Hello,

We sell pet toys online and want a rechargeable ball that rolls about by itself and tows a soft tail, for indoor cats and small dogs. It is a cheap impulse buy. We expect 200,000 a year.

The ball must be at least 45 mm across, so that it can't be swallowed. Without its tail the toy must fit in a 70 mm cube and weigh under 70 g. On a hard floor and a fresh charge it should reach 1 m/s. It needs no app and no steering, but it must get away from furniture and go on after a tumble. Our listing states 0.8 W and 0.6 hours of play per charge. Lights should show on both sides.

It charges from any USB-C lead with a grip up to 13 x 7 mm, and the owner must see that it is charging. The tail (chenille, 120 mm long, 16 mm thick) and its 8 mm jingle bell are ones we stock. Owners must be able to change a chewed tail by hand.

Pets are rough. The tail has to stand a 50 N tug, and the ball 100 N from a paw or jaw. Hair in the axle is the usual reason for returns, so keep it out. Expect drool and a damp cloth, but no bath.

It travels loose in a small parcel. It must survive a 1 m drop and must not start on the way. The battery needs a UN 38.3 report. We replace faulty toys and don't repair them.

Our contract maker has a toolroom, presses, plastic and rubber moulding, die casting, turning, sewing, printing, electronics assembly and packing, and buys motors, batteries and fasteners from catalogues.

Regards,
Product manager, pet toys

# The design

**What the floor, the pet and the parcel ask**

- A 50 mm ball clears the 45 mm minimum and leaves room in the 70 mm cube. One turn covers π × 50 = 157 mm, so 1 m/s needs 382 rpm.
- Play takes 0.8 W × 0.6 h = 0.48 Wh.
- The toy's mass budget is 50 g, or 0.49 N. The 50 N tug is a hundred times that, so the pet sizes the structure and driving does not.
- At 200,000 cheap toys a year, moulds pay for nearly every piece.

**Tying a tail to something that rolls**

The tail needs a point outside the ball that doesn't turn with it. The motor also needs something to push against.

| Option | What settles it | Verdict |
|---|---|---|
| Closed 70 mm ball, cart inside | No still point: one turn is 220 mm and winds up a 120 mm tail | Out |
| Two half-wheels, two motors | Steers, which nobody asked for; a second 7 g motor and gear train, and a middle gap for hair | Out |
| One wheel round a fixed core, with an outside yoke | Still point for the tail, one motor | Chosen |
| Ballast to hold the full running torque | 4.6 mN m / (9.81 × 15 mm) = 31 g; 81 g in all | Out |
| Yoke swings back and drags | No added mass | Chosen |
| Arm on one side only | 50 N × 17.4 mm = 0.87 N m on one trunnion | Out |
| Yoke over both sides | Two supports | Chosen |

The yoke's eyelet lies 34 mm from the axle and is 9.2 mm across. It touches the floor when the yoke has swung 127° (cos 53° = (25 − 4.6) / 34). There it has a 27 mm lever. Reversing the motor throws the yoke over the top, and the toy darts the other way.

**Enough push, but no more than the tread can hold**

The motor is an N30 flat can, 12 × 10 × 20 mm, turning at 8,200 rpm with 0.35 mN m. A single 9:49 stage would give 1,500 rpm and 3.9 m/s. Two stages, 9:31 at module 0.4 and 9:49 at module 0.5, give 18.75 to 1:

- Speed: 8,200 / 18.75 = 437 rpm, or 1.14 m/s.
- Torque at 70% efficiency: 0.35 × 18.75 × 0.7 = 4.6 mN m running, and 1.85 × 18.75 × 0.7 = 24 mN m stalled.
- Need: the eyelet presses on the floor with 4.6 / 27 = 0.17 N, or about 0.2 N with the yoke's weight. At a friction of 0.3 its drag takes 0.2 × 0.3 × 25 = 1.5 mN m.
- Grip: the tread keeps about 0.3 N. At a friction of 0.7 it slips at 0.3 × 0.7 × 25 = 5 mN m, so a stronger drive would be wasted.

Because the tread slips against a wall, the motor current doesn't show the wall. The controller is therefore to reverse on a timer, every 1 to 3 s.

The hardest load on the teeth is the yoke's landing after a reversal. I estimate up to 47 N at the ring gear, still to be tested. The compound gear is nylon for toughness, and its 31 slim teeth have fully round roots.

**A wheel that bears a paw**

Two like ABS shells, 1.5 mm thick, thicken to a 2.5 mm hoop at their seam and are welded into a closed ball. Screws or snaps would allow repair, which isn't wanted. One silicone tread covers the seam. Its 18 flutes, 0.8 mm deep, give grip without marking floors.

The wheel runs on 10 mm trunnions of the core in acetal bushes with 0.15 mm play. If a paw puts 100 N on the middle of the yoke, each bush sees 50 N on 10 × 2 mm, which is 2.5 MPa.

Each light ring dips into a collar of the wheel with 0.5 mm of radial gap, so hair has to turn corners to reach the bearing.

**A yoke that bears the tug**

The yoke is split at the crown, so each half draws off along the axle. The button half carries the whole eyelet, so the cord can't pry it open at the seam; the crown pin passes part of the tug to the other half. The eyelet's two sides have 6.2 mm² each: 50 / 12.4 = 4 MPa. For the whole half I estimate a margin of 2.6 against a short tug and 1.3 against a lasting one, to be tested. The yoke's nearest point clears the tread by 1.3 mm.

**Pieces, materials and processes**

| Pieces | Material | Process, and what it asks |
|---|---|---|
| Tread | Silicone | Pressed over a loose ball core; stretches off it |
| Button cap, port cover | Silicone | Pressed; undercuts strip out |
| Wheel shells (2) | ABS | Injection moulded from one tool; laps fit each other's steps |
| Core housing, gear cover | ABS | Injection moulded; all drawn along the axle |
| Yoke halves | ABS | Injection moulded; drawn along the axle |
| Ferrule | ABS | Injection moulded; gate hidden by the pile |
| Light rings | PC, translucent | Injection moulded; snapping in strains the hooks by 1.5 × 1.1 × 0.55 / 4.95² = 3.7%, near PC's 4%: thin them if they craze |
| Ring gear, bushes (2), pinion | Acetal | Injection moulded; low friction |
| Compound gear | PA6 | Injection moulded; both gears and bore in one half |
| Three boards | FR4 | Etched, placed, reflowed |
| Motor and cell pads | Foam | Die cut |

Bought: motor, cell, two grooved pins, eight 1.7 mm screws, switches, LEDs, connectors, cord, bell and tail.

**Power without slip rings**

A 3.7 V, 150 mAh lithium polymer cell holds 0.56 Wh. It lies over the main board, with the motor below. Core and yoke move as one, so nothing twists. Each cheek board plugs into the main board through its hollow trunnion, with three pins for the button and four for the port, off centre so that they can't be swapped or turned. Only cell and motor have wire leads, both with plugs.

The USB-C socket stands in a guard that rises 0.3 mm above its rim and takes knocks and the plug's leverage. A charging lamp shows beside the plug.

**Closing a ball round its core**

1. Gear pin, motor with pinion, then the main board with its cell go into the housing; compound gear, cover and two screws follow.
2. Bushes and ring gear go into the shells. These close round the core and are welded, and the tread is stretched on.
3. Light rings are screwed on and the cheek boards plugged in.
4. The button half of the yoke, with cap and crown pin, snaps on. The port half is pressed onto the pin and screwed down.
5. The finished tail set is hitched to the eyelet.

The tail comes off the same way. The weld seals the cell in for good. That stays open: from February 2027 the EU asks for portable batteries that the owner can remove. If you sell there, the ball needs a joint that opens.

**Check against the brief**

The model that follows still lacks five things asked for below: a cell proven safe under a footstep, the controller's firmware, the USB-C port's pull-downs, wider teeth on the nylon gear and a current that keeps to 0.8 W. All five hold up its release. The lock against a start in the parcel is part of that firmware, and no toy is shipped without it.

| Target | Verdict |
|---|---|
| Ball at least 45 mm | Met: 50 mm |
| 70 mm cube | Met: 55.6 mm wide, 63.6 mm high over the eyelet |
| Under 70 g | Not shown yet: 50 g is a budget; add up the model's pieces and weigh samples |
| 1 m/s, fresh charge | Met by calculation: 1.14 m/s |
| 0.8 W for 0.6 h | To be tested: the planned 0.23 A is 3.7 × 0.23 = 0.85 W, so lights or motor must draw less. A new cell gives 0.15 / 0.23 = 0.65 h on paper, but its cut-off and the frequent reversals take from that |
| Escape and recovery | To be tested; timed reversals, toothed cheeks |
| Lights on both sides | Met by layout: a light ring in each cheek, lit by two LEDs under its board |
| USB-C, 13 × 7 mm grip | Grip and lamp met: recess 20.7 mm across, lamp just outside the grip's edge. For C-to-C leads the port board needs a 5.1 kΩ pull-down on each CC pin, not in the model yet |
| Stocked tail and bell, changed by hand | Met: a cord hitch; the doubled cord, 2 × 1.3 = 2.6 mm, passes the eyelet's 4 mm hole |
| 50 N tug | To be tested; little margin if it lasts |
| 100 N on the ball | To be tested for a paw or jaw; the wheel should yield only from about 200 N. Missed for a person's step, which will crush it, and the lithium cell with it. Still to be found is a type of cell that doesn't catch fire there: before release, toys with full cells must be crushed flat in a press |
| Hair | To be tested; if it winds in, the 0.5 mm gap must narrow |
| Drool and damp cloth | To be tested; the axle has no seals, so the boards need a coating if drool gets through |
| 1 m drop | To be tested |
| No start in the parcel | To be tested; the firmware is to ignore the vibration switch until the button has been held, but the domed button is exposed to a lasting push. So the toy is to leave the factory locked until a charger is first plugged in, and the owner has to charge it before the first play |
| UN 38.3 | To be certified, with the cell's supplier |
| 200,000 a year | To be planned: moulding suits it, but at an assumed 3 min a cure one silicone cavity needs 200,000 × 3 / 60 = 10,000 h, so each silicone piece needs several |
| Low cost | Not costed; to be priced before moulds are ordered |

The weakest spot is the nylon gear. By estimate the landing jolts bring its roots close to the material's limit, which leaves nothing for fatigue at 720 or more reversals a charge. The firmware is therefore to ramp the braking, the teeth, now 2 and 2.75 mm wide, must widen, and first samples need a reversing life test.

design.py (build123d, millimetres) builds the pieces and their assembly, and ends with product, the parts list, where each made piece names the folder of its shop programs. Its other words: bodies: what moves as one, the first standing still; joins: how the copies of a body hold; joints: a tree, each at 0 in the pose drawn; holds_by: the pair that keeps a setting, or hand, or load; couples: gears, screws, belts and cables; rolls: how it runs on the floor; cables: drawn only; order: each copy with the way it comes from, and how far; show: about six seconds of the product at work; set: formed after fitting; slack: loose by nature, but captive; along: threaded on before the wire is fixed; in_place: wound, tied or threaded where it sits; limbs: a latch, tab or flap that bends as part of its piece; yearly: how many are made in a year; spec: the ratings, loads, sizes and flows of such a product; drives: what moves each axis. Part 1 of 2:

FILE: design.py
"""Self-rolling pet ball: one fluted wheel turns round a motor core that is fixed to a yoke, which tows a tail.

Pieces on the axle are drawn about the wheel's centre: Z along the axle toward the button, Y up, X toward the tail.
"""
import functools
import math

from build123d import *


# Moulding
draft = 1
rib_draft = 0.6
wall = 1.2
rib = 1.0
lead_in = 0.3
play = 0.05

# Wheel
wheel_d = 50
wheel_w = 38
rim_d = 33
flutes = 18
flute_depth = 0.8
flute_r = 6
flute_len = 26
flute_blend = 3
wheel_turn = -4
shell_d = 47
shell_wall = 1.5
hoop_r = 21  # the wall thickens inward to a hoop at the seam
laps = 3
lap_r = 22.1
lap_len = 1.5
lap_arc = 58
side_z = 17  # outer face of the wheel's side wall
collar_d = 32  # seat of the tread's lip
collar_bore_d = 29.2
collar_z = 18.7
hub_d = 14.4
hub_z = 15.4
bush_play = 0.15  # greased plain bearing, once the bush is pressed in
bush_d = 12
bush_tight = 0.08
bush_flange_d = 14
bush_key_w = 1.6
bush_key_r = 6.7
bush_z = 14.7
tread_grip = 0.2  # stretch on the radius
tread_lip_grip = 0.35
tread_lug_h = 0.8
tread_lug_w = 5.2
tread_lug_len = 5

# Gears, 18.75 to 1: module 0.4 at the motor, and 0.5 at the ring, whose centres also take the wheel's bearing play
fast_module = 0.4
slow_module = 0.5
pressure_angle = 20
fast_shift = 0.4
slow_shift = 0.5
addendum = 0.95
dedendum = 1.35
small_root = 0.35  # root radius of the nine-tooth gears, in modules
large_root = 0.7  # fully round: these teeth are the slimmest, and take the jolt each time the yoke lands
stout = 0.06  # the small gear's teeth are this much thicker, and the ring's thinner
fast_backlash = 0.08
slow_backlash = 0.11
pinion_teeth = 9
large_teeth = 31
small_teeth = 9
ring_teeth = 49
pinion_w = 2.8
large_w = 2
small_w = 2.75
gear_step = 0.25
gear_float = 0.2
gear_room = 0.35
gear_bore = 1.56
pinion_bore = 0.95
pinion_stop_d = 2.4
pinion_stop_gap = 0.6
ring_d = 29.2
ring_w = 2.8
ring_skirt = 1.9  # the keys end below the small gear at full end float
ring_seat_d = 26.6
ring_seat_h = 1.2
ring_tight = 0.02
ring_keys = 3
ring_key_w = 3
ring_peg_r = 13.1
ring_peg_d = 1.6
ring_peg_hole_d = 1.7
ring_peg_head_d = 2.7
ring_peg_sunk = 0.1
gear_pin_d = 1.5  # ISO 8745, grooved over the half that lies in the housing
gear_pin_len = 12
gear_pin_tight = 0.02
gear_pin_sunk = 0.3  # under the bridge's top, so that a pin 0.25 too long stays inside it
snug = 0.02  # play of the gear pin and the motor's boss in the cover, which so sets their centres

# Motor, N30 flat can
motor_d = 12
motor_flats = 10
motor_len = 20
motor_boss_d = 5
motor_boss_h = 0.6
motor_rear_d = 3.5
motor_rear_h = 0.8
motor_rear_room = 0.3
motor_y = -7
motor_pad_d = 9.8
motor_pad_hole_d = 3.8
motor_pad_t = 1
motor_pad_gap = 0.7
shaft_d = 1
shaft_flat = 0.3
shaft_len = 3.8
tag_x = 2.6
tag_h = 1
tag_back = 1.2

# Core
core_d = 36
core_end_z = 14.2
core_end_wall = 1.1
core_chamfer = 3
core_mouth_z = -9.5
nose_d = 23.2
thrust_d = 19
thrust_z = 14.5
trunnion_d = 10
trunnion_z = 17.4
dog_w = 3.4
dog_gap = 6.7
passage_play = 0.15
nest_h = 1.6
trunnion_screw_y = 3.3
cradle_z = -4
pin_boss_d = 3.6
pin_boss_core_d = 2
bridge_z = 15.3
bridge_gap = 0.4
core_screw_r = 15.7
core_screw_y = -1.7
core_screw_z = -5
core_screw_floor = 1.4
screw_flute_r = 2.15
spigot_h = 1.2
spigot_gap_y = -3.5
spigot_gap_w = 16
seat_web_w = 5.6

# Self-tapping screws
screw_d = 1.7
screw_pilot = 1.35
screw_pilot_pc = 1.45
screw_clear = 1.9
boss_d = 3.6
long_screw = 6
short_screw = 5
pan_head = (3.2, 1.4)
wafer_head = (3, 0.7)

# Cell 502020 and boards
cell_size = (22, 5, 20)
cell_swell = 0.3
cell_z = 2
pad_t = 1.6
pad_corner_r = 1
board_t = 0.8
main_w = 32
main_y = 1.6
main_float = 0.25
main_corner = 2.4
main_notch = (11.5, -1.75)
main_tongue_w = 9
main_inside_r = 1
slot_lip = 1.2
cheek_board_d = 22
cheek_board_z = 20
cheek_hole_d = 3.8
wire_d = 0.55
leg_proud = 0.6

# Board stackers and their sockets, 1.27 mm pitch: they join the cheek boards to the main board through the trunnions
stack_pitch = 1.27
stack_t = 2.1
stack_pin = 0.4
stack_depth = 4.4
stack_hole = 3.5
stack_engaged = 2.8
stack_guide = (13.3, 1.5)
button_ways = 3
port_ways = 4

# JST SH plugs and sockets, 1.0 mm pitch
sh_pitch = 1
sh_t = 2.9
sh_depth = 4.25
sh_nose = 3
sh_grip = 2
sh_tight = 0.02
# Ways, middle of the mouth on the main board, and the direction that the mouth faces
main_sockets = {"cell": (3, (8.6, -5.1), 0), "motor": (2, (-8.2, -7), 270)}

# Switches and charging socket
shake_size = (4.6, 2.5, 2.5)
shake_at = (8.2, 10)
tact_w = 5.1
tact_body_h = 1.2
tact_h = 2.5
plunger_d = 2
button_travel = 0.25
usb_shell = (8.94, 3.26)  # USB Type-C receptacle
usb_mouth = (8.34, 2.56)  # USB Type-C receptacle
usb_tongue = (6.69, 0.7)  # USB Type-C receptacle
usb_corner_r = 1.4
usb_h = 5
usb_leg_at = (4.15, 1)
usb_leg_hole_d = 0.8
lamp_at = (2.2, -4.4)
lamp_hole_d = 1.8
led_size = (2, 1.25, 0.8)
led_r = 8
led_angles = (0, 90)  # button side and port side, clear of the hooks and of the yoke's screws

# Light rings
light_d = 32.6
light_inner_d = 26
light_rim_z = 19.55
light_top_z = 20.9
light_floor = 1.1
light_post_d = 2
light_post_r = 9.5
yoke_screw_x = 7.4
yoke_boss_z = 22.3
hook_w = 7
hook_t = 1.1
hook_y = 8.7
hook_barb = 0.6
hook_catch_z = 23.45
hook_nose = 1.15
hook_notch = (7.4, 7)

# Yoke: place along the axle, half width and height above the axle of the body that its skin is cut from
yoke_rows = [(0, 21, 31.6), (5.6, 20.9, 31.2), (11.2, 20.6, 29.7), (16.2, 20, 27), (20, 18.8, 23.3), (22.6, 16.5, 19.1), (24.4, 13.6, 14.7), (25.7, 10.2, 10.3), (26.6, 6.6, 5.8)]
yoke_inside = 0.955
yoke_edge_r = 0.6
cheek_d = 31.8
cheek_flare = 27
band_neck_w = 14.6
band_top_w = 14
band_top_y = 33
band_blend = 20
band_rib_end_z = 21.05
cheek_teeth = 13
cheek_tooth_pitch = 20
cheek_tooth_w = 1.8
cheek_tooth_drop = 0.35
band_rib_x = 5.2
band_rib_r = 26.5
band_rib_gap = 0.2
band_rib_blend = 6
crown_pin_d = 2  # ISO 8740
crown_pin_len = 10
crown_pin_y = 28.3
crown_hole_d = 1.95
crown_boss_d = 4
crown_boss_len = 16
skirt_z = 19.6
skirt_feet = 4
skirt_foot_w = 4
ledge_d = 18.8
ledge_z = 23.6
ledge_t = 1.1
ridge_z = 22.1
sleeve_d = 5.6
guard_z = 26.1
guard_t = 1.1
scoop_w = 5.2
scoop_y = -10.3
scoop_floor_y = -14.4
eyelet_y = 34
eyelet_d = 9.2
eyelet_hole_d = 4
eyelet_t = 2.8
eyelet_edge_r = 1.1

# Button cap and port cover
cap_d = 20.6
cap_dome_r = 27.8
cap_t = 1
cap_lip_t = 1.6
flange_len = 18
flange_squeeze = 0.2
flange_bead = 1.3
cap_stem_d = 3
symbol_d = 9.6
symbol_line = 0.8
symbol_depth = 0.3
symbol_gap = 22
symbol_bar = (2, -5.2)
latch_angles = (230, 310)
latch_len = 6.5
latch_bead = 0.9
latch_z = 23.9
latch_nose_r = 8.5
latch_room = 1
strap_w = 8
strap_t = 1.8
strap_y = 6.7
strap_end_y = 2.4
strap_peg_y = 5.2
strap_peg_d = 2
nail_tab_w = 4.6
nail_tab_y = -11.6

# Tail set, drawn about the eyelet's hole
cord_d = 1.3
knot_d = 5.4
knot_depth = 5.6
ferrule_at = (29.3, 3.4, 0.8)
ferrule_len = 15
ferrule_d = 9.4
ferrule_nose_d = 6
ferrule_waist_d = 8.6
ferrule_wall = 1.1
ferrule_throat_d = 3.2
ferrule_shoulder = 3
# Depth under the top and width across the petals: from the top to the shoulder's crease, and from there to the petals' tips
bell_rows = [(0, 3), (0.9, 5.6), (2.4, 7.4), (5, 6.2), (7.6, 3.2)]
bell_corner = 0.3  # of the width
bell_wall = 0.25
bell_slit = 0.8
bell_eye_d = 3.6
bell_eye_hole_d = 2
bell_foot_w = 4.6
bell_at = (26.3, 2.3, 1.8)
bell_lean = 14
strand_gap = 0.8
cord_bend_r = 2
cord_way = [(24, 4.4, -0.2), (19.4, 4.2, -0.1), (14.5, 2.9, 0.1), (10.6, 1.7, 0.4), (6.8, 1.3, 1.8), (3.4, 1, 2.5), (1, 0.8, 1.7), (0.3, 0.8, 0),
            (0.6, 1.3, -1.9), (2.2, 2.9, -2.9), (5.4, 4.2, -2.2), (8.6, 4.2, -0.4), (10.2, 3.1, 1.6), (10.5, 1, 2.5), (10, -1, 1.7), (8.6, -1.6, -0.4),
            (6.2, -1.2, -2), (3.4, -0.8, -2.5), (1, -0.7, -1.7), (0.3, -0.7, 0), (1, -0.7, 1.7), (3.4, -0.6, 2.5), (6.8, -0.2, 1.8), (10.6, 0.2, 0.4),
            (14.5, 1, 0.3), (20, 1.8, 1), (23.5, 2, 1.6), bell_at]
# Distance behind the ferrule's nose, drop below its axis, diameter; the pile is a smooth body
tail_rows = [(15.3, 0, 8.6), (17.5, 0.8, 11.6), (22, 2.6, 14.2), (30, 6.6, 15.6), (41, 13.6, 16), (56, 25.5, 14.4), (68, 36, 10.8), (78, 44.6, 8.2), (88, 53, 5.8), (97, 60.6, 3.4)]

# Sizes that follow from the above
wheel_r = wheel_d / 2
shell_r = shell_d / 2
shell_in_r = shell_r - shell_wall
side_in_z = side_z - wall
bush_bore_d = trunnion_d + bush_play + bush_tight
core_r = core_d / 2
core_in_r = core_r - wall
core_floor_z = core_end_z - core_end_wall
cover_z = wall - core_mouth_z
motor_back_z = core_floor_z - motor_pad_gap
motor_face_z = motor_back_z - motor_len
motor_centres = fast_module * (pinion_teeth + large_teeth) / 2
ring_centres = slow_module * (ring_teeth - small_teeth) / 2
large_room_r = fast_module * (large_teeth / 2 - fast_shift + addendum) + gear_room
small_room_r = slow_module * (small_teeth / 2 + slow_shift + addendum) + gear_room
gear_y = (ring_centres ** 2 + motor_y ** 2 - motor_centres ** 2) / (2 * motor_y)
gear_x = math.sqrt(ring_centres ** 2 - gear_y ** 2)
gear_z = gear_step - cover_z - small_w
pin_boss_z = gear_z + small_w + large_w + gear_float
gear_pin_end_z = bridge_z - gear_pin_sunk
gear_pin_top_z = gear_pin_len - gear_pin_end_z
pinion_z = motor_face_z - motor_boss_h - gear_float - pinion_w
ratio = large_teeth / pinion_teeth * ring_teeth / small_teeth
main_end_z = core_floor_z - main_float
stack_y = main_y - stack_t / 2
cell_y = main_y + board_t + pad_t
roof_y = cell_y + cell_size[1] + cell_swell + 0.4
light_floor_z = trunnion_z + light_floor
cheek_top_z = cheek_board_z + board_t
cap_seat_z = ledge_z + ledge_t
skirt_r = light_inner_d / 2 - 2 * play
neck_r = ledge_d / 2 - play
hook_slot_w = hook_w + 4 * play
lug_z = hook_catch_z - play
flap_y = strap_y - 0.2
flap_z = math.sqrt(cap_dome_r ** 2 - flap_y ** 2)
core_screws = [(s * core_screw_r, core_screw_y) for s in (1, -1)]
screw_flutes = [Location(at, angle) for at, angle in zip(core_screws, (0, 180))]
trunnion_screws = [(0, s * trunnion_screw_y) for s in (1, -1)]
yoke_screws = [(s * yoke_screw_x, 0) for s in (1, -1)]
ring_peg_head_h = (ring_peg_head_d - ring_peg_hole_d) / 2
usb_legs = [(s * usb_leg_at[0], t * usb_leg_at[1]) for s in (1, -1) for t in (1, -1)]
UP = (Align.CENTER, Align.CENTER, Align.MIN)
DOWN = (Align.CENTER, Align.CENTER, Align.MAX)
OUTWARD = (Align.MIN, Align.CENTER)


def polar(r, angle):
    return r * math.cos(math.radians(angle)), r * math.sin(math.radians(angle))


def leg(radius, other):
    """The other coordinate of a point on a circle."""
    return math.sqrt(radius ** 2 - other ** 2)


def lean(height, angle=draft):
    """What the draft takes off over a height."""
    return height * math.tan(math.radians(angle))


def level(z):
    return Plane.XY.offset(z)


def drafted(outline, start, end, angle=draft):
    """An outline at height start, which narrows by the draft toward height end."""
    with BuildPart() as body:
        extrude(outline, amount=abs(end - start), dir=(0, 0, 1), taper=angle)
        if end < start:
            mirror(about=Plane.XY, mode=Mode.REPLACE)
    return Pos(0, 0, start) * body.part


def disc(r, at=(0, 0)):
    with BuildSketch() as face:
        with Locations(at):
            Circle(r)
    return face.sketch


def ring_sector(profile, width, r):
    """A profile turned about Z over a width at radius r, centred on +X."""
    arc = math.degrees(width / r)
    with BuildPart() as sector:
        with BuildSketch(Plane.XZ.rotated((0, 0, -arc / 2))):
            Polygon(*profile, align=None)
        revolve(axis=Axis.Z, revolution_arc=arc)
    return sector.part


def blade(profile, width, widening=1):
    """A profile in XZ, so wide at Z = 0; its sides have draft, and it widens upward (1) or downward (-1)."""
    grown = widening * lean(wheel_r)
    with BuildPart() as part:
        with BuildSketch(Plane.XZ):
            Polygon(*profile, align=None)
        extrude(amount=width, both=True)
        with BuildSketch(Plane.YZ):
            Polygon((grown - width / 2, -wheel_r), (width / 2 - grown, -wheel_r), (width / 2 + grown, wheel_r), (-width / 2 - grown, wheel_r), align=None)
        extrude(amount=wheel_d, mode=Mode.INTERSECT)
    return part.part


def pilot(d, depth):
    """A cored hole from Z = 0 upward, d across at its middle."""
    return Solid.make_cone(d / 2 + lean(depth / 2, rib_draft), d / 2 - lean(depth / 2, rib_draft), depth)


def tooth_sketch(module, teeth, shifted, thicker, root=0, above=addendum, below=dedendum):
    """An involute wheel with one tooth on +X. root: the radius at the teeth's feet, in modules."""
    alpha = math.radians(pressure_angle)
    pitch_r = module * teeth / 2
    base_r = pitch_r * math.cos(alpha)
    outer = pitch_r + module * (shifted + above)
    inner = pitch_r + module * (shifted - below)
    thick = module * (math.pi / 2 + 2 * shifted * math.tan(alpha)) + thicker

    def half(r):
        roll = math.acos(min(base_r / r, 1))
        return math.degrees(thick / (2 * pitch_r) + math.tan(alpha) - alpha - math.tan(roll) + roll)

    foot = max(inner, base_r)
    radii = (foot, (foot + outer) / 2, outer)
    with BuildSketch() as wheel:
        with BuildLine():
            for k in range(teeth):
                at, following = 360 * k / teeth, 360 * (k + 1) / teeth
                for side in (-1, 1):
                    ThreePointArc(*[polar(r, at + side * half(r)) for r in radii])
                    if foot > inner:
                        Line(polar(inner, at + side * half(foot)), polar(foot, at + side * half(foot)))
                Line(polar(outer, at - half(outer)), polar(outer, at + half(outer)))
                Line(polar(inner, at + half(foot)), polar(inner, following - half(foot)))
        make_face()
        if root:
            fillet(wheel.vertices().group_by(lambda v: round(math.hypot(v.X, v.Y), 3))[0], root * module)
    return wheel.sketch


# ---------------------------------------------------------------- wheel

@functools.cache
def tread_room():
    """The tread's inside as moulded: a little smaller than the shells, less six lugs that lie in their grooves."""
    r = shell_r - tread_grip
    lip_r = collar_d / 2 - tread_lip_grip
    lip_z = leg(r, lip_r)
    lug = ring_sector([(shell_r - tread_lug_h, 0.5), (wheel_r, 0.5), (wheel_r, tread_lug_len), (shell_r - tread_lug_h, tread_lug_len)], tread_lug_w, shell_r)
    with BuildPart() as room:
        with BuildSketch(Plane.XZ):
            with BuildLine():
                ThreePointArc((lip_r, -lip_z), (r, 0), (lip_r, lip_z))
                Polyline((lip_r, lip_z), (lip_r, wheel_w / 2), (0, wheel_w / 2), (0, -wheel_w / 2), (lip_r, -wheel_w / 2), (lip_r, -lip_z))
            make_face()
        revolve(axis=Axis.Z)
        with Locations(Rot(0, 0, 0), Rot(0, 180, 0)), PolarLocations(0, laps):
            add(lug, mode=Mode.SUBTRACT)
    return room.part


@functools.cache
def tread_outline():
    """The fluted ball as a solid."""
    sag = wheel_r - flute_depth - leg(wheel_r, flute_len / 2)
    floor_r = ((flute_len / 2) ** 2 + sag ** 2) / (2 * sag)
    with BuildPart() as flute:
        with BuildSketch(Plane.XY.rotated((0, 30, 0))):
            with Locations((floor_r + flute_r, 0)):
                Circle(flute_r)
        revolve(axis=Axis((0, 0, 0), (0, -1, 0)), revolution_arc=60)
    with BuildPart() as tread:
        with BuildSketch(Plane.XZ):
            with BuildLine():
                ThreePointArc((rim_d / 2, -wheel_w / 2), (wheel_r, 0), (rim_d / 2, wheel_w / 2))
                Polyline((rim_d / 2, wheel_w / 2), (0, wheel_w / 2), (0, -wheel_w / 2), (rim_d / 2, -wheel_w / 2))
            make_face()
        revolve(axis=Axis.Z)
        with PolarLocations(0, flutes, start_angle=180 / flutes):
            with Locations((wheel_r - flute_depth - floor_r, 0, 0)):
                add(flute.part, mode=Mode.SUBTRACT)
        fillet([e for e in tread.edges() if max(e.bounding_box().max.Z, -e.bounding_box().min.Z) < side_in_z], flute_blend)
    return tread.part


def make_tread():
    with BuildPart() as tread:
        add(tread_outline())
        add(tread_room(), mode=Mode.SUBTRACT)
    return tread.part


@functools.cache
def shell_outline():
    """A wheel shell's outside as a solid dome, with blind grooves for the tread's lugs."""
    shoulder = (collar_d / 2, leg(shell_r, collar_d / 2))
    floor_r = shell_r - tread_lug_h
    groove = blade([(floor_r, 0), (wheel_r, 0), (wheel_r, side_z), (floor_r - lean(side_z), side_z)], tread_lug_w + 4 * play)
    with BuildPart() as dome:
        with BuildSketch(Plane.XZ):
            with BuildLine():
                RadiusArc(shoulder, (shell_r, 0), shell_r)
                Polyline((shell_r, 0), (0, 0), (0, side_z), (collar_bore_d / 2, side_z), (collar_bore_d / 2, collar_z),
                         (collar_d / 2 - lead_in, collar_z), (collar_d / 2, collar_z - lead_in), shoulder)
            make_face()
        revolve(axis=Axis.Z)
        with PolarLocations(0, laps):
            add(groove, mode=Mode.SUBTRACT)
    return dome.part


@functools.cache
def peg_holes():
    """Countersunk holes in a shell's side wall for the ring gear's pegs."""
    sink = ring_peg_head_h + ring_peg_sunk
    with BuildPart() as holes:
        with Locations((0, 0, side_z)), PolarLocations(ring_peg_r, ring_keys, start_angle=90):
            Cylinder(ring_peg_hole_d / 2, wall, align=DOWN)
            Cone(ring_peg_hole_d / 2, ring_peg_hole_d / 2 + sink, sink, align=DOWN)
    return holes.part


def make_wheel_shell():
    """Two alike make the wheel, a closed ball: the laps of each lie in the steps of the other, and the land outside them is welded
    ultrasonically. Its energy director is drawn melted flat"""
    lap_w = math.radians(lap_arc) * lap_r
    face_r = lap_r - play
    lap = ring_sector([(hoop_r, 0), (hoop_r, -lap_len), (face_r - lead_in, -lap_len), (face_r, lead_in - lap_len), (face_r, 0)], lap_w, lap_r)
    step = ring_sector([(hoop_r - rib, 0), (lap_r, 0), (lap_r, lap_len + 2 * play), (hoop_r - rib, lap_len + 2 * play)], lap_w + 4 * play, lap_r)
    hoop_top_r = hoop_r - lean(leg(shell_in_r, hoop_r))
    with BuildPart() as shell:
        add(shell_outline())
        with BuildSketch(Plane.XZ):
            with BuildLine():
                corner, hoop_top = (leg(shell_in_r, side_in_z), side_in_z), (hoop_top_r, leg(shell_in_r, hoop_top_r))
                RadiusArc(corner, hoop_top, shell_in_r)
                seat_r, seat_z = ring_seat_d / 2, side_in_z - ring_seat_h
                Polyline(hoop_top, (hoop_r, 0), (0, 0), (0, side_z), (bush_d / 2, side_z), (bush_d / 2, hub_z), (hub_d / 2, hub_z), (hub_d / 2 + lead_in, side_in_z),
                         (seat_r - rib, side_in_z), (seat_r - rib, seat_z), (seat_r - lead_in, seat_z), (seat_r, seat_z + lead_in), (seat_r, side_in_z), corner)
            make_face()
        revolve(axis=Axis.Z, mode=Mode.SUBTRACT)
        # Keyways of the ring gear and of the bush
        with Locations((0, 0, side_in_z)), PolarLocations(seat_r, ring_keys, start_angle=90):
            Box(4, ring_key_w + 2 * play, ring_seat_h, align=DOWN, mode=Mode.SUBTRACT)
        with Locations((0, 0, side_z)):
            Box(bush_key_w + 2 * play, bush_key_r + play, side_z - hub_z, align=(Align.CENTER, Align.MIN, Align.MAX), mode=Mode.SUBTRACT)
        add(peg_holes(), mode=Mode.SUBTRACT)
        with PolarLocations(0, laps):
            add(lap)
        with PolarLocations(0, laps, start_angle=180 / laps):
            add(step, mode=Mode.SUBTRACT)
    return shell.part


def make_bush():
    """The wheel's bearing: keyed and pressed into a shell's hub, which closes its bore by the interference. Its flange runs on the trunnion's shoulder."""
    bore_r, r, flange_r = bush_bore_d / 2, (bush_d + bush_tight) / 2, bush_flange_d / 2
    with BuildPart() as bush:
        with BuildSketch(Plane.XZ):
            Polygon((bore_r + lead_in, bush_z), (flange_r, bush_z), (flange_r, hub_z), (r, hub_z), (r, side_z - lead_in), (r - lead_in, side_z),
                    (bore_r, side_z), (bore_r, bush_z + lead_in), align=None)
        revolve(axis=Axis.Z)
        with Locations((0, bush_key_r, hub_z)):
            Box(bush_key_w, rib, side_z - lead_in - hub_z, align=(Align.CENTER, Align.MAX, Align.MIN))
    return bush.part


def make_ring_gear(staked=True):
    """Its skirt centres on the shell's seat and three keys carry the torque. Their pegs are heat-staked into the shell's side wall."""
    shank = wall - ring_peg_sunk - ring_peg_head_h
    head = Solid.make_cone(ring_peg_hole_d / 2, ring_peg_head_d / 2, ring_peg_head_h)
    spaces = tooth_sketch(slow_module, ring_teeth, slow_shift, stout + slow_backlash, above=dedendum, below=addendum)
    with BuildPart() as ring:
        Cone(ring_d / 2 - lean(ring_skirt + ring_w), ring_d / 2, ring_skirt + ring_w, align=UP)
        with BuildSketch():
            Circle((ring_seat_d - ring_tight) / 2)
            with PolarLocations(ring_seat_d / 2 - wall, ring_keys, start_angle=90):
                Rectangle(2, ring_key_w, align=OUTWARD, mode=Mode.SUBTRACT)
        extrude(amount=ring_skirt, mode=Mode.SUBTRACT)
        extrude(level(ring_skirt) * spaces, amount=ring_w, dir=(0, 0, 1), mode=Mode.SUBTRACT)
        with PolarLocations(ring_peg_r, ring_keys, start_angle=90):
            Cylinder(ring_peg_d / 2, shank if staked else shank + head.volume / (math.pi * ring_peg_d ** 2 / 4), align=DOWN)
            if staked:
                with Locations((0, 0, -shank)):
                    add(head, rotation=(180, 0, 0))
    return ring.part


def make_compound_gear():
    with BuildPart() as gear:
        extrude(tooth_sketch(slow_module, small_teeth, slow_shift, stout, small_root), amount=small_w, dir=(0, 0, 1))
        extrude(level(small_w) * tooth_sketch(fast_module, large_teeth, -fast_shift, -fast_backlash, large_root), amount=large_w, dir=(0, 0, 1))
        with Locations((0, 0, small_w + large_w)):
            CounterSinkHole(gear_bore / 2, gear_bore / 2 + lead_in, counter_sink_angle=90)
    return gear.part


def make_pinion():
    """Pressed onto the motor's shaft, whose flat carries the torque."""
    with BuildPart() as pinion:
        extrude(tooth_sketch(fast_module, pinion_teeth, fast_shift, 0, small_root), amount=pinion_w, dir=(0, 0, 1))
        with BuildSketch():
            Circle(pinion_bore / 2)
            with Locations((shaft_flat, 0)):
                Rectangle(shaft_d, shaft_d, align=OUTWARD, mode=Mode.SUBTRACT)
        extrude(amount=pinion_w, mode=Mode.SUBTRACT)
        with Locations((0, 0, pinion_w)):
            Cone(shaft_flat - 0.05, shaft_d / 2 + 0.2, 0.45, align=DOWN, mode=Mode.SUBTRACT)
    return pinion.part


# ---------------------------------------------------------------- core

def can_sketch(grown=0.0):
    """The motor's section: round, with two flats."""
    with BuildSketch() as can:
        Circle(motor_d / 2 + grown)
        Rectangle(motor_d * 2, motor_flats + 2 * grown, mode=Mode.INTERSECT)
    return can.sketch


def trunnion_profile():
    """From the core's end face over the thrust shoulder to the axis."""
    r = trunnion_d / 2
    return [(thrust_d / 2, core_end_z), (thrust_d / 2 - 0.1, thrust_z), (r, thrust_z), (r, trunnion_z - lead_in), (r - lead_in, trunnion_z), (0, trunnion_z)]


@functools.cache
def trunnion_keys():
    """Two dogs on a trunnion's end, which clock the light ring."""
    with BuildPart() as keys:
        with BuildSketch(level(trunnion_z)):
            Circle(trunnion_d / 2 - lead_in - play)
            Rectangle(trunnion_d, dog_w, mode=Mode.INTERSECT)
            Rectangle(dog_gap, trunnion_d, mode=Mode.SUBTRACT)
        extrude(amount=light_floor - 0.1, taper=draft)
    return keys.part


@functools.cache
def trunnion_holes(ways):
    """The passage that guides a stacker to its socket, and the pilots of two screws. It lies off centre, so a cheek board goes on one way only."""
    with BuildSketch() as passage:
        with Locations((0, stack_y)):
            Rectangle(ways * stack_pitch + 2 * passage_play, stack_t + 2 * passage_play)
    with BuildSketch() as mouth:
        offset(passage.sketch, lead_in, kind=Kind.INTERSECTION)
    with BuildPart() as holes:
        add(drafted(passage.sketch, trunnion_z, core_floor_z, rib_draft))
        add(drafted(mouth.sketch, trunnion_z, trunnion_z - 2 * lead_in, 45))
        with Locations((0, 0, trunnion_z)), Locations(*trunnion_screws):
            add(pilot(screw_pilot, trunnion_z - core_floor_z), rotation=(180, 0, 0))
    return holes.part


def socket_nest(ways):
    """Two chamfered posts on a floor of the core, which centre a socket of the main board on its passage."""
    x, top = ways * stack_pitch / 2 + passage_play, core_floor_z - nest_h
    with BuildPart() as nest:
        with BuildSketch(Plane.XZ.offset(play - main_y)):
            Polygon((x, core_floor_z), (x, top + 2 * lead_in), (x + lead_in, top), (x + rib, top), (x + rib, core_floor_z), align=None)
            mirror(about=Plane.YZ)
        extrude(amount=stack_t, dir=(0, -1, 0))
    return nest.part


def core_sketch(r, top):
    """The core's section: round, with a flat roof over the cell."""
    with BuildSketch() as section:
        Circle(r)
        with Locations((0, top)):
            Rectangle(2 * r, r, align=(Align.CENTER, Align.MIN), mode=Mode.SUBTRACT)
    return section.sketch


@functools.cache
def housing_outline():
    """The core housing's outside as a solid."""
    top_r = core_r - lean(core_end_z - core_chamfer - core_mouth_z)
    with BuildPart() as barrel:
        with BuildSketch(Plane.XZ):
            Polygon((0, core_mouth_z), (core_r, core_mouth_z), (top_r, core_end_z - core_chamfer), (top_r - core_chamfer, core_end_z), *trunnion_profile(), align=None)
        revolve(axis=Axis.Z)
        add(drafted(core_sketch(wheel_r, roof_y + wall), core_mouth_z, wheel_r), mode=Mode.INTERSECT)
    return barrel.part


def flute_sketch(r):
    """Two slots, open outward, round the core's screws."""
    with BuildSketch() as slots:
        with Locations(*screw_flutes), Locations((core_r / 2, 0)):
            SlotCenterToCenter(core_r, 2 * r)
    return slots.sketch


@functools.cache
def housing_hollows():
    """What is cored from the housing's closed end: the screws' flutes and the gear pin's post."""
    with BuildPart() as hollows:
        add(drafted(flute_sketch(screw_flute_r), core_end_z, core_screw_z + core_screw_floor, rib_draft))
        add(drafted(disc(pin_boss_core_d / 2, (gear_x, gear_y)), thrust_z, gear_pin_top_z + rib, rib_draft))
    return hollows.part


@functools.cache
def boss_notches():
    """Two notches in the housing's mouth, which the cover's bosses fill."""
    return drafted(flute_sketch(boss_d / 2 + play + lean(core_screw_z - core_mouth_z)), core_mouth_z, core_screw_z)


def make_core_housing():
    """A cup with the motor's cradle, the gear pin's post, slots for the board and a pocket for the cell."""
    shoulder_z = core_floor_z - core_chamfer + 0.6
    inner_r = core_in_r - lean(shoulder_z - core_mouth_z)
    root = rib + 2 * lean(core_floor_z - cradle_z, rib_draft)
    with BuildSketch() as cheeks:
        with Locations((0, motor_y)):
            Circle(motor_d / 2 + play + root)
            Rectangle(core_d, motor_flats - 1.6, mode=Mode.INTERSECT)
    with BuildSketch() as floor:
        with Locations((0, motor_y - motor_flats / 2 - play - root)):
            Rectangle(motor_d, 2 * root, align=(Align.CENTER, Align.MIN))
    with BuildSketch() as ribs:
        for s in (1, -1):
            # Upper lip of the board's slot
            with Locations((s * (main_w / 2 - slot_lip + 2), main_y + board_t + play)):
                Rectangle(4, root, align=(Align.CENTER, Align.MIN))
            # Side of the cell's pocket
            with Locations((s * (cell_size[0] / 2 + cell_swell + root / 2), cell_y + cell_size[1] / 2)):
                Rectangle(root, cell_size[1], align=(Align.CENTER, Align.MIN))
    with BuildPart() as cradle:
        add(drafted(cheeks.sketch, core_floor_z, cradle_z, rib_draft))
        add(drafted(floor.sketch, core_floor_z, cradle_z, rib_draft))
        add(drafted(disc(pin_boss_d / 2 + lean(core_floor_z - pin_boss_z, rib_draft), (gear_x, gear_y)), core_floor_z, pin_boss_z, rib_draft))
        with Locations((0, motor_y)):
            add(drafted(can_sketch(play + lean(core_floor_z - pin_boss_z, rib_draft)), pin_boss_z, core_floor_z, rib_draft), mode=Mode.SUBTRACT)
    with BuildPart() as room:
        with BuildSketch(Plane.XZ):
            Polygon((0, core_mouth_z), (core_in_r + lead_in, core_mouth_z), (core_in_r, core_mouth_z + lead_in), (inner_r, shoulder_z),
                    (inner_r - core_floor_z + shoulder_z, core_floor_z), (0, core_floor_z), align=None)
        revolve(axis=Axis.Z)
        add(drafted(core_sketch(wheel_r, roof_y), core_mouth_z, core_floor_z), mode=Mode.INTERSECT)
        # Walls round the screws' flutes, which also carry the board
        add(drafted(flute_sketch(screw_flute_r + core_end_wall), core_end_z, core_screw_z, rib_draft), mode=Mode.SUBTRACT)
        add(cradle.part, mode=Mode.SUBTRACT)
        add(drafted(ribs.sketch, core_floor_z, cradle_z, rib_draft), mode=Mode.SUBTRACT)
    with BuildPart() as housing:
        add(housing_outline())
        add(room.part, mode=Mode.SUBTRACT)
        add(housing_hollows(), mode=Mode.SUBTRACT)
        add(trunnion_keys())
        add(trunnion_holes(button_ways), mode=Mode.SUBTRACT)
        add(socket_nest(button_ways))
        # Relief for the motor's rear bearing
        with Locations((0, motor_y, core_floor_z)):
            Cylinder(motor_rear_d / 2 + motor_rear_room, motor_rear_h + motor_rear_room - motor_pad_gap, align=UP, mode=Mode.SUBTRACT)
        add(boss_notches(), mode=Mode.SUBTRACT)
        with Locations((0, 0, core_screw_z)), Locations(*core_screws):
            Cylinder(screw_clear / 2, core_screw_floor, align=UP, mode=Mode.SUBTRACT)
        with Locations((gear_x, gear_y, pin_boss_z)):
            seat_r = (gear_pin_d - gear_pin_tight) / 2
            Cylinder(seat_r, gear_pin_top_z - pin_boss_z, align=UP, mode=Mode.SUBTRACT)
            Cone(seat_r + lead_in, seat_r, lead_in, align=UP, mode=Mode.SUBTRACT)
    return housing.part


@functools.cache
def cover_outline():
    """The gear cover's outside as a solid: flange, nose, trunnion and the bridge over the small gear."""
    with BuildSketch() as bridge:
        with Locations((-gear_x, gear_y)):
            Circle(small_room_r + core_end_wall)
        Circle(nose_d / 2, mode=Mode.INTERSECT)
        Circle(hub_d / 2 + bridge_gap, mode=Mode.SUBTRACT)
    with BuildPart() as cover:
        with BuildSketch(Plane.XZ):
            Polygon((0, -core_mouth_z), (core_r, -core_mouth_z), (core_r, cover_z - lead_in), (core_r - lead_in, cover_z), (nose_d / 2, cover_z),
                    (nose_d / 2 - lean(core_end_z - cover_z), core_end_z), *trunnion_profile(), align=None)
        revolve(axis=Axis.Z)
        add(drafted(core_sketch(wheel_r, roof_y + wall), -core_mouth_z, wheel_r), mode=Mode.INTERSECT)
        add(drafted(bridge.sketch, cover_z, bridge_z))
    return cover.part


def make_gear_cover():
    """Closes the housing. It is drawn with its trunnion up, so X runs the other way."""
    face_z = -core_mouth_z
    gear_at = (-gear_x, gear_y)
    seat_z = -motor_face_z
    boss_r, pin_r = (motor_boss_d + snug) / 2, (gear_pin_d + snug) / 2
    with BuildSketch() as bosses:
        add(flute_sketch(boss_d / 2 + lean(face_z + core_screw_z)))
        Circle(core_r, mode=Mode.INTERSECT)
    with BuildSketch() as web:
        with Locations((0, motor_y)):
            Rectangle(seat_web_w, (nose_d - core_end_wall) / 2 + motor_y, align=(Align.CENTER, Align.MAX))
    with BuildPart() as cover:
        add(cover_outline())
        add(drafted(core_sketch(nose_d / 2 - core_end_wall, roof_y), face_z, core_floor_z), mode=Mode.SUBTRACT)
        # Spigot in three lengths; the upper two also stop the cell
        with BuildSketch(level(face_z)):
            add(core_sketch(core_in_r - play, roof_y - play))
            add(core_sketch(core_in_r - play - wall, roof_y - play - wall), mode=Mode.SUBTRACT)
            with Locations((0, spigot_gap_y)):
                Rectangle(core_d, core_r, mode=Mode.SUBTRACT)
            with Locations((0, roof_y)):
                Rectangle(spigot_gap_w, roof_y, mode=Mode.SUBTRACT)
        extrude(amount=-spigot_h)
        add(drafted(bosses.sketch, face_z, -core_screw_z))
        # Seat of the motor's front boss, which also houses the pinion; a web joins it to the nose's wall
        add(drafted(disc(motor_boss_d / 2 + core_end_wall, (0, motor_y)), core_floor_z, seat_z))
        add(drafted(web.sketch, core_floor_z, face_z))
        with Locations((0, motor_y, seat_z)):
            Cylinder(boss_r, core_floor_z - seat_z, align=UP, mode=Mode.SUBTRACT)
            Cone(boss_r + lead_in, boss_r, lead_in / 2, align=UP, mode=Mode.SUBTRACT)
        # Stop that keeps the pinion in mesh if its fit creeps
        add(drafted(disc(pinion_stop_d / 2, (0, motor_y)), core_floor_z, pinion_stop_gap - pinion_z))
        # Room of the compound gear, which reaches the ring gear through the nose's wall
        add(drafted(disc(large_room_r, gear_at), seat_z, cover_z + gear_float), mode=Mode.SUBTRACT)
        add(drafted(disc(small_room_r, gear_at), cover_z, gear_float - gear_z), mode=Mode.SUBTRACT)
        with Locations((*gear_at, gear_float - gear_z)):
            Cylinder(pin_r, bridge_z + gear_z - gear_float, align=UP, mode=Mode.SUBTRACT)
            Cone(pin_r + 0.2, pin_r, 0.2, align=UP, mode=Mode.SUBTRACT)
        with Locations((0, 0, -core_screw_z)), Locations(*core_screws):
            add(pilot(screw_pilot, cover_z + core_screw_z), mode=Mode.SUBTRACT)
            Cone(screw_pilot / 2 + lead_in, screw_pilot / 2, lead_in, align=UP, mode=Mode.SUBTRACT)
        add(trunnion_keys())
        add(trunnion_holes(port_ways), mode=Mode.SUBTRACT)
        add(socket_nest(port_ways))
    return cover.part


def make_motor_pad():
    """A foam washer on the motor's back. Squeezed, it takes up the can's length and holds its face on the cover's seat."""
    with BuildPart() as pad:
        with BuildSketch():
            Circle(motor_pad_d / 2)
            Circle(motor_pad_hole_d / 2, mode=Mode.SUBTRACT)
        extrude(amount=motor_pad_t)
    return pad.part


def make_cell_pad():
    """Covers the whole face of the cell's pouch. No leg comes through the board under it."""
    with BuildPart() as pad:
        with BuildSketch():
            RectangleRounded(cell_size[0], cell_size[2], pad_corner_r)
        extrude(amount=pad_t)
    return pad.part


def main_board_outline():
    """Corners and their radii. The tongue carries the port's socket into the gear cover, and the notch lets the cell's lead pass to the underside."""
    x, end, mouth, tongue = main_w / 2, main_end_z, core_mouth_z + main_float, main_tongue_w / 2
    return [(x, main_notch[1], 0), (x, end - main_corner, 0), (x - main_corner, end, 0), (main_corner - x, end, 0), (-x, end - main_corner, 0), (-x, mouth, 0),
            (-tongue, mouth, main_inside_r), (-tongue, -end, 0), (tongue, -end, 0), (tongue, mouth, main_inside_r), (main_notch[0], mouth, 0), (*main_notch, main_inside_r)]


@functools.cache
def main_board_sketch():
    with BuildSketch() as outline:
        Polygon(*[(x, y) for x, y, _ in main_board_outline()], align=None)
        fillet([outline.vertices().sort_by_distance((x, y, 0))[0] for x, y, r in main_board_outline() if r], main_inside_r)
    return outline.sketch


@functools.cache
def button_board_sketch():
    """Two notches let the light ring's hooks pass."""
    with BuildSketch() as outline:
        Circle(cheek_board_d / 2)
        with PolarLocations(hook_notch[1], 2, start_angle=90):
            RectangleRounded(cheek_board_d, hook_notch[0], 0.5, align=OUTWARD, mode=Mode.SUBTRACT)
    return outline.sketch


@functools.cache
def port_board_sketch():
    """Holes for the light ring's bosses and the strap's peg."""
    with BuildSketch() as outline:
        Circle(cheek_board_d / 2)
        with Locations(*yoke_screws):
            Circle(cheek_hole_d / 2, mode=Mode.SUBTRACT)
        with Locations((0, strap_peg_y)):
            Circle(strap_peg_d / 2 + 2 * play, mode=Mode.SUBTRACT)
    return outline.sketch


def make_main_board():
    with BuildPart() as board:
        extrude(main_board_sketch(), amount=board_t)
    return board.part


def make_button_board():
    with BuildPart() as board:
        extrude(button_board_sketch(), amount=board_t)
    return board.part


def make_port_board():
    with BuildPart() as board:
        extrude(port_board_sketch(), amount=board_t)
        with Locations(*usb_legs):
            Cylinder(usb_leg_hole_d / 2, board_t, align=UP, mode=Mode.SUBTRACT)
    return board.part


# ---------------------------------------------------------------- yoke

@functools.cache
def light_dish():
    """What both light rings share: a translucent dish on a trunnion's end, which carries board and yoke and leads the light to its rim."""
    r, inner = light_d / 2, light_inner_d / 2
    with BuildPart() as dish:
        with BuildSketch(Plane.XZ):
            with BuildLine():
                crest = (inner + rib, light_top_z)
                ThreePointArc((r, light_rim_z + 0.3), (r - 1.1, light_top_z - 0.25), crest)
                Polyline(crest, (inner + 0.5, light_top_z), (inner, light_top_z - 0.5), (inner, light_floor_z), (0, light_floor_z), (0, trunnion_z),
                         (inner + light_floor - lead_in, trunnion_z), (inner + light_floor, trunnion_z + lead_in), (inner + light_floor, light_rim_z),
                         (r, light_rim_z), (r, light_rim_z + 0.3))
            make_face()
        revolve(axis=Axis.Z)
        # Four posts under the board
        with BuildSketch(level(light_floor_z)):
            with PolarLocations(light_post_r, 4, start_angle=45):
                Circle(light_post_d / 2)
        extrude(amount=cheek_board_z - light_floor_z)
        with BuildSketch(level(trunnion_z)):
            Rectangle(trunnion_d, dog_w + play)
            with Locations(*trunnion_screws):
                Circle(screw_clear / 2)
        extrude(amount=light_floor, mode=Mode.SUBTRACT)
    return dish.part


def hook_blades(profile):
    """A profile as wide as a hook, above and below the axle."""
    with BuildPart() as pair:
        with PolarLocations(0, 2, start_angle=90):
            add(blade(profile, hook_w + 2 * lean(hook_catch_z), -1))
    return pair.part


def hook_face(z):
    """How far out the face of a hook's arm lies at a height."""
    return hook_y - lean(hook_catch_z - z, rib_draft)


@functools.cache
def hook_windows():
    """The room under the hooks' barbs, down through the floor."""
    far = hook_y + hook_barb + 2 * lead_in
    return hook_blades([(hook_face(trunnion_z), trunnion_z), (far + lean(hook_catch_z - trunnion_z), trunnion_z), (far, hook_catch_z), (hook_y, hook_catch_z)])


def make_button_light_ring():
    """The button's cap is fitted from inside and can't be lifted, so two hooks hold this half of the yoke in place of screws"""
    top = hook_catch_z + hook_nose
    back, root = hook_y - hook_t, hook_y - hook_t - lean(top - light_floor_z)
    with BuildPart() as ring:
        add(light_dish())
        add(hook_blades([(root - lead_in, light_floor_z), (hook_face(light_floor_z), light_floor_z), (hook_y, hook_catch_z), (hook_y + hook_barb, hook_catch_z),
                         (hook_y + hook_barb, hook_catch_z + lead_in), (hook_y - play, top), (back, top), (root, light_floor_z + lead_in)]))
        add(hook_windows(), mode=Mode.SUBTRACT)
    return ring.part


def make_port_light_ring():
    """It has the bosses of the port yoke's screws, with ribs under the board"""
    with BuildPart() as ring:
        add(light_dish())
        with Locations((0, 0, light_floor_z)), Locations(*yoke_screws):
            Cone(boss_d / 2, boss_d / 2 - lean(yoke_boss_z - light_floor_z), yoke_boss_z - light_floor_z, align=UP)
        chamfer(ring.edges().group_by(Axis.Z)[-1], lead_in)
        with Locations((0, 0, light_floor_z)), Locations(*yoke_screws):
            Box(rib, sleeve_d, cheek_board_z - light_floor_z, align=UP)
        with Locations((0, 0, trunnion_z)), Locations(*yoke_screws):
            Cylinder(screw_pilot_pc / 2, yoke_boss_z - trunnion_z, align=UP, mode=Mode.SUBTRACT)
    return ring.part


@functools.cache
def yoke_body(size=1.0):
    """The egg-shaped body that the yoke's skin lies on; a smaller size gives the skin's inside."""
    with BuildPart() as body:
        for z, half, top in [(-z, half, top) for z, half, top in yoke_rows[3:0:-1]] + yoke_rows:
            with BuildSketch(level(z * size)):
                with Locations((0, size * (top - half) / 2)):
                    Ellipse(size * (top + half) / 2, size * half, rotation=-90)
        loft()
    return body.part


def yoke_outline():
    """Band and toothed cheek as seen along the axle."""
    tip = cheek_d / 2
    half = math.degrees(cheek_tooth_w / cheek_d)
    with BuildSketch() as outline:
        with BuildLine() as side:
            edge = TangentArc((0, -tip), polar(tip - cheek_tooth_drop, half - 90), tangent=(1, 0))
            for k in range(1, cheek_teeth // 2 + 1):
                for flank in (-half, half):
                    edge = TangentArc(edge @ 1, polar(tip - cheek_tooth_drop, k * cheek_tooth_pitch + flank - 90), tangent=edge % 1)
            edge = JernArc(edge @ 1, edge % 1, cheek_tooth_w, 90 + cheek_flare - math.degrees(math.atan2((edge % 1).Y, (edge % 1).X)) % 360)
            foot = edge @ 1
            neck = (band_neck_w / 2, foot.Y + (foot.X - band_neck_w / 2) / math.tan(math.radians(cheek_flare)))
            edge = FilletPolyline(foot, neck, (band_top_w / 2, band_top_y), radius=band_blend)
            Line((band_top_w / 2, band_top_y), (0, band_top_y))
            mirror(about=Plane.YZ)
        make_face()
    return outline.sketch


@functools.cache
def cap_seat():
    """The recess of a cap and the opening under it."""
    with BuildPart() as seat:
        with BuildSketch(Plane.XZ):
            Polygon((0, ledge_z), (ledge_d / 2, ledge_z), (ledge_d / 2, cap_seat_z - lead_in), (ledge_d / 2 + lead_in, cap_seat_z), (cap_d / 2 + play, cap_seat_z),
                    (cap_d / 2 + 2 * play, cap_dome_r), (0, cap_dome_r), align=None)
        revolve(axis=Axis.Z)
    return seat.part


@functools.cache
def yoke_half():
    """What both halves share. The seam lies at Z = 0."""
    middle = yoke_body((1 + yoke_inside) / 2)
    with BuildSketch() as ribs:
        with Locations((band_rib_x, skirt_r - 2), (0, skirt_r - rib / 2), (-band_rib_x, skirt_r - 2)):
            Rectangle(rib + 2 * lean(cap_seat_z, rib_draft), band_top_y, align=(Align.CENTER, Align.MIN))
    with BuildSketch() as boss:
        with Locations((0, crown_pin_y + band_top_w / 2)):
            SlotCenterToCenter(band_top_w, crown_boss_d + 2 * lean(crown_boss_len), rotation=90)
    with BuildSketch() as feet:
        with PolarLocations(skirt_r, skirt_feet, start_angle=180 / skirt_feet):
            Rectangle(skirt_foot_w, skirt_foot_w)
        Circle(skirt_r, mode=Mode.INTERSECT)
        Circle(skirt_r - rib, mode=Mode.SUBTRACT)
    with BuildPart() as inside:
        # Set-back ribs under the band's edges, and one between them; they gape at the seam, so that the skin closes
        add(drafted(ribs.sketch, cap_seat_z, band_rib_gap / 2, rib_draft))
        with BuildSketch(Plane.YZ) as wheel_room:
            Circle(band_rib_r)
            Rectangle(wheel_d * 2, 2 * band_rib_end_z, mode=Mode.INTERSECT)
            fillet([v for v in wheel_room.vertices() if abs(v.Y) > rib], band_rib_blend)
        extrude(amount=cheek_d, both=True, mode=Mode.SUBTRACT)
        # Boss of the crown pin
        add(drafted(boss.sketch, crown_boss_len, 0))
        # Skirt that enters the light ring, and the ledge of the cap
        with BuildSketch(Plane.XZ):
            Polygon((skirt_r - rib, skirt_z), (skirt_r, skirt_z), (skirt_r + lean(cap_dome_r - skirt_z), cap_dome_r),
                    (ledge_d / 2 - 0.5, cap_dome_r), (ledge_d / 2 - 0.5, ledge_z), (skirt_r - rib - lean(ledge_z - skirt_z), ledge_z), align=None)
        revolve(axis=Axis.Z)
        add(middle, mode=Mode.INTERSECT)
    with BuildPart() as half:
        extrude(yoke_outline(), amount=cap_dome_r, dir=(0, 0, 1), taper=rib_draft)
        add(yoke_body(), mode=Mode.INTERSECT)
        skin = max(half.faces().filter_by(GeomType.BSPLINE), key=lambda f: f.area)
        fillet([e for e in skin.outer_wire().edges() if e.center().Z > play], yoke_edge_r)
        add(yoke_body(yoke_inside), mode=Mode.SUBTRACT)
        add(inside.part)
        add(cap_seat(), mode=Mode.SUBTRACT)
        # Feet that take a squeeze of the cheek to the light ring's floor; the light passes between them
        add(drafted(feet.sketch, skirt_z, light_floor_z + 2 * play))
        with Locations((0, crown_pin_y)):
            Cylinder(crown_hole_d / 2, crown_pin_len / 2 + 0.2, align=UP, mode=Mode.SUBTRACT)
            Cone(crown_hole_d / 2 + 0.2, crown_hole_d / 2, 0.2, align=UP, mode=Mode.SUBTRACT)
    return half.part


def seam_sketch(size):
    """The section of the yoke's body at the seam."""
    _, half, top = yoke_rows[0]
    with BuildSketch() as section:
        with Locations((0, size * (top - half) / 2)):
            Ellipse(size * half, size * (top + half) / 2)
    return section.sketch


@functools.cache
def eyelet_notch():
    """The room that the eyelet's foot takes in the far half's skin."""
    with BuildPart() as notch:
        with BuildSketch():
            with Locations((0, eyelet_y)):
                Rectangle(eyelet_d + 2 * play, 3 * eyelet_d)
            add(seam_sketch(yoke_inside - 0.003), mode=Mode.SUBTRACT)
        extrude(amount=eyelet_t / 2 + play)
    return notch.part

@functools.cache
def hook_slots():
    """The ways of the light ring's hooks through the button yoke: a lead-in, the lug's face, and room for the barb above it."""
    y, far = hook_y + play, hook_y + hook_barb + 3 * play
    with BuildPart() as slots:
        with BuildSketch(Plane.YZ):
            Polygon((0, ridge_z), (y + lead_in, ridge_z), (y, ridge_z + lead_in), (y, lug_z), (far, lug_z), (far, cap_seat_z), (0, cap_seat_z), align=None)
            mirror(about=Plane.YZ)
        extrude(amount=hook_slot_w / 2, both=True)
    return slots.part


def make_button_yoke():
    """The half on the button's side carries the whole eyelet, on a tongue of its skin that reaches across the seam."""
    with BuildPart() as eyelet:
        with BuildSketch():
            with Locations((0, eyelet_y - eyelet_d / 2)):
                SlotCenterToCenter(eyelet_d, eyelet_d, rotation=90)
            with Locations((0, eyelet_y)):
                Circle(eyelet_hole_d / 2, mode=Mode.SUBTRACT)
        extrude(amount=eyelet_t / 2, both=True)
        fillet(eyelet.faces().filter_by(Plane.XY).edges(), eyelet_edge_r)
        extrude(seam_sketch((1 + yoke_inside) / 2), amount=eyelet_t, both=True, mode=Mode.SUBTRACT)
        with BuildSketch():
            with Locations((0, eyelet_y)):
                Rectangle(eyelet_d, 2 * eyelet_d)
            add(seam_sketch(0.999), mode=Mode.INTERSECT)
            add(seam_sketch(yoke_inside + 0.001), mode=Mode.SUBTRACT)
        extrude(amount=-eyelet_t / 2)
    with BuildPart() as yoke:
        add(yoke_half())
        add(eyelet.part)
        # Ridge that clamps the cap's flange on the board, and forked lugs that the light ring's hooks catch and clock
        with BuildSketch(level(ridge_z)):
            Circle(ledge_d / 2 + rib)
            Circle(ledge_d / 2, mode=Mode.SUBTRACT)
            with PolarLocations(hook_y - hook_t, 2, start_angle=90):
                Rectangle(ledge_d / 2 - hook_y + hook_t + play, hook_slot_w + 2 * rib, align=OUTWARD)
            Circle(ledge_d / 2 + rib, mode=Mode.INTERSECT)
        extrude(amount=ledge_z - ridge_z)
        add(hook_slots(), mode=Mode.SUBTRACT)
    return yoke.part


@functools.cache
def nail_scoop():
    """The channel that lets a fingernail under the port cover's tab."""
    with BuildPart() as scoop:
        for start_y, floor_z in ((-ledge_d / 2, cap_seat_z), (scoop_y, ledge_z)):
            with BuildSketch(mode=Mode.PRIVATE) as channel:
                with Locations((0, start_y)):
                    Rectangle(scoop_w + 2 * lean(cap_dome_r - ledge_z), cheek_d, align=(Align.CENTER, Align.MAX))
            add(drafted(channel.sketch, cap_dome_r, floor_z))
    return scoop.part


def make_port_yoke():
    """A deck closes the far cheek. Its guard stands round the USB socket and above its rim, and takes the plug's leverage and a knock on the cover"""
    bore = [size + 2 * play for size in usb_shell]
    near, far = neck_r - cap_lip_t - latch_room, neck_r + latch_bead + lead_in
    window = ring_sector([(near, yoke_boss_z), (far, yoke_boss_z), (far, latch_z), (near, latch_z)], latch_len + 2 * lead_in, neck_r)
    with BuildSketch() as guard:
        RectangleRounded(bore[0] + 2 * guard_t, bore[1] + 2 * guard_t, usb_corner_r + guard_t)
    with BuildSketch() as mouth:
        RectangleRounded(bore[0] + 2 * lead_in, bore[1] + 2 * lead_in, usb_corner_r + lead_in)
    with BuildPart() as yoke:
        add(yoke_half())
        add(eyelet_notch(), mode=Mode.SUBTRACT)
        # Deck, and the floor of the scoop
        with BuildSketch(level(yoke_boss_z)):
            Circle(skirt_r - rib / 2)
            Rectangle(scoop_w + 2 * rib, -scoop_floor_y, align=(Align.CENTER, Align.MAX))
            Circle(-scoop_floor_y, mode=Mode.INTERSECT)
        extrude(amount=ledge_z - yoke_boss_z)
        add(nail_scoop(), mode=Mode.SUBTRACT)
        # Guard, with three ribs to the ledge
        add(drafted(guard.sketch, ledge_z, guard_z))
        with BuildSketch(level(ledge_z)):
            Rectangle(rib, ledge_d, align=(Align.CENTER, Align.MAX))
            with Locations(*[(s * (strap_w / 2 + rib / 2 + 2 * play), 0) for s in (1, -1)]):
                Rectangle(rib, ledge_d, align=(Align.CENTER, Align.MIN))
            Circle(ledge_d / 2 + lead_in, mode=Mode.INTERSECT)
        extrude(amount=ledge_t - lead_in - play)
        # Sleeves of the two screws, which hold the board down, and the peg that goes through the strap into the board
        with BuildSketch(level(cheek_top_z)):
            with Locations(*yoke_screws):
                Circle(sleeve_d / 2)
                Circle(boss_d / 2 + play, mode=Mode.SUBTRACT)
        extrude(amount=yoke_boss_z - cheek_top_z)
        with Locations((0, strap_peg_y, yoke_boss_z)):
            Cylinder(strap_peg_d / 2, yoke_boss_z - cheek_board_z, align=DOWN)
        chamfer(yoke.edges().filter_by_position(Axis.Z, cheek_board_z - 0.01, cheek_board_z + 0.01).sort_by_distance((0, strap_peg_y, cheek_board_z))[0], lead_in)
        # Openings for socket, screws, charging lamp, strap and latches
        with BuildSketch(level(yoke_boss_z)):
            RectangleRounded(*bore, usb_corner_r + play)
            with Locations(*yoke_screws):
                Circle(screw_clear / 2)
            with Locations(lamp_at):
                Circle(lamp_hole_d / 2)
        extrude(amount=guard_z - yoke_boss_z, mode=Mode.SUBTRACT)
        add(drafted(mouth.sketch, yoke_boss_z, yoke_boss_z + 2 * lead_in, 45), mode=Mode.SUBTRACT)
        with Locations((0, strap_y + strap_t / 2, yoke_boss_z)):
            Box(strap_w + 2 * play, strap_t + 2 * play, ledge_z - yoke_boss_z, align=UP, mode=Mode.SUBTRACT)
        with Locations(*[Location((0, 0), angle) for angle in latch_angles]):
            add(window, mode=Mode.SUBTRACT)
    return yoke.part


def cap_dome(stem=False):
    """A silicone dome whose rim lies on the yoke's ledge. The stem presses the switch."""
    r, inner_r = cap_d / 2, cap_dome_r - cap_t
    with BuildPart() as cap:
        with BuildSketch(Plane.XZ):
            with BuildLine():
                edge, inner_edge = (r, leg(cap_dome_r, r)), (neck_r, leg(inner_r, neck_r))
                RadiusArc((0, cap_dome_r), edge, cap_dome_r)
                Polyline(edge, (r, cap_seat_z), (neck_r, cap_seat_z), inner_edge)
                root_r, foot_z = cap_stem_d / 2 + 0.2, cheek_top_z + tact_h
                middle = [(root_r, leg(inner_r, root_r)), (cap_stem_d / 2, foot_z), (0, foot_z)] if stem else [(0, inner_r)]
                RadiusArc(middle[0], inner_edge, inner_r)
                for start, end in zip(middle, middle[1:] + [(0, cap_dome_r)]):
                    Line(start, end)
            make_face()
        revolve(axis=Axis.Z)
    return cap.part


def cap_lip(foot, length):
    """A wall that hangs from a dome inside the ledge, and ends in the given corners."""
    inner_r, back = cap_dome_r - cap_t, neck_r - cap_lip_t
    return ring_sector([*foot, (neck_r, cap_seat_z), (neck_r + 0.2, cap_seat_z), (neck_r + 0.2, leg(inner_r, neck_r) + 0.5), (back, leg(inner_r, back) + 0.3)], length, neck_r)


def make_button_cap():
    """Fitted from inside the yoke. Its flange is clamped between ridge and board, and ends in a closed bead behind the ridge."""
    web_z, bead_r = ridge_z + flange_squeeze, ledge_d / 2 + rib + play
    flange = cap_lip([(neck_r - cap_lip_t, cheek_top_z), (bead_r + play, cheek_top_z), (bead_r + play, web_z), (neck_r, web_z)], flange_len)
    with BuildPart() as symbol:
        with BuildSketch(level(cap_seat_z)):
            with BuildLine(mode=Mode.PRIVATE) as bow:
                CenterArc((0, 0), symbol_d / 2, symbol_gap - 90, 360 - 2 * symbol_gap)
            SlotArc(bow.wire(), symbol_line)
            with Locations((0, sum(symbol_bar) / 2)):
                SlotCenterToCenter(symbol_bar[0] - symbol_bar[1], symbol_line, rotation=90)
        extrude(amount=cap_dome_r - cap_seat_z + 1)
        Sphere(cap_dome_r - symbol_depth, rotation=(90, 0, 0), mode=Mode.SUBTRACT)
    with BuildPart() as cap:
        add(cap_dome(stem=True))
        with PolarLocations(0, 2):
            add(flange)
        with BuildSketch(level(cheek_top_z)):
            Circle(bead_r + flange_bead)
            Circle(bead_r, mode=Mode.SUBTRACT)
        extrude(amount=ledge_z - play - cheek_top_z)
        add(symbol.part, mode=Mode.SUBTRACT)
    return cap.part


def make_port_cover():
    """A flap with two tapered latches and a tab for a fingernail. Its strap passes through the deck, lies over a peg,
    and is clamped on the board by the yoke's screws"""
    catch_z, end_z, foot_z = latch_z - play, yoke_boss_z + play, yoke_boss_z - strap_t
    latch = cap_lip([(neck_r - cap_lip_t, end_z), (latch_nose_r, end_z), (neck_r + latch_bead, catch_z - lead_in), (neck_r + latch_bead, catch_z), (neck_r, catch_z)], latch_len)
    back_y = strap_y + strap_t
    with BuildPart() as strap:
        with BuildSketch(Plane.YZ):
            Polygon((strap_end_y, foot_z), (back_y - 2 * lead_in, foot_z), (back_y, foot_z + 2 * lead_in), (back_y, cap_dome_r), (strap_y, cap_dome_r), (strap_y, yoke_boss_z),
                    (strap_end_y, yoke_boss_z), align=None)
        extrude(amount=strap_w / 2, both=True)
        Sphere(cap_dome_r - cap_t / 2, rotation=(0, 90, 0), mode=Mode.INTERSECT)
        with Locations((0, strap_peg_y, foot_z)):
            Cylinder(strap_peg_d / 2, strap_t, align=UP, mode=Mode.SUBTRACT)
    with BuildPart() as cover:
        add(cap_dome())
        add(strap.part)
        with Locations(*[Location((0, 0), angle) for angle in latch_angles]):
            add(latch)
        with BuildSketch(level(cap_seat_z)):
            with Locations((0, nail_tab_y)):
                RectangleRounded(nail_tab_w, -nail_tab_y, 1, align=(Align.CENTER, Align.MIN))
            Circle(neck_r + lead_in, mode=Mode.SUBTRACT)
        extrude(amount=cap_t)
    return cover.part
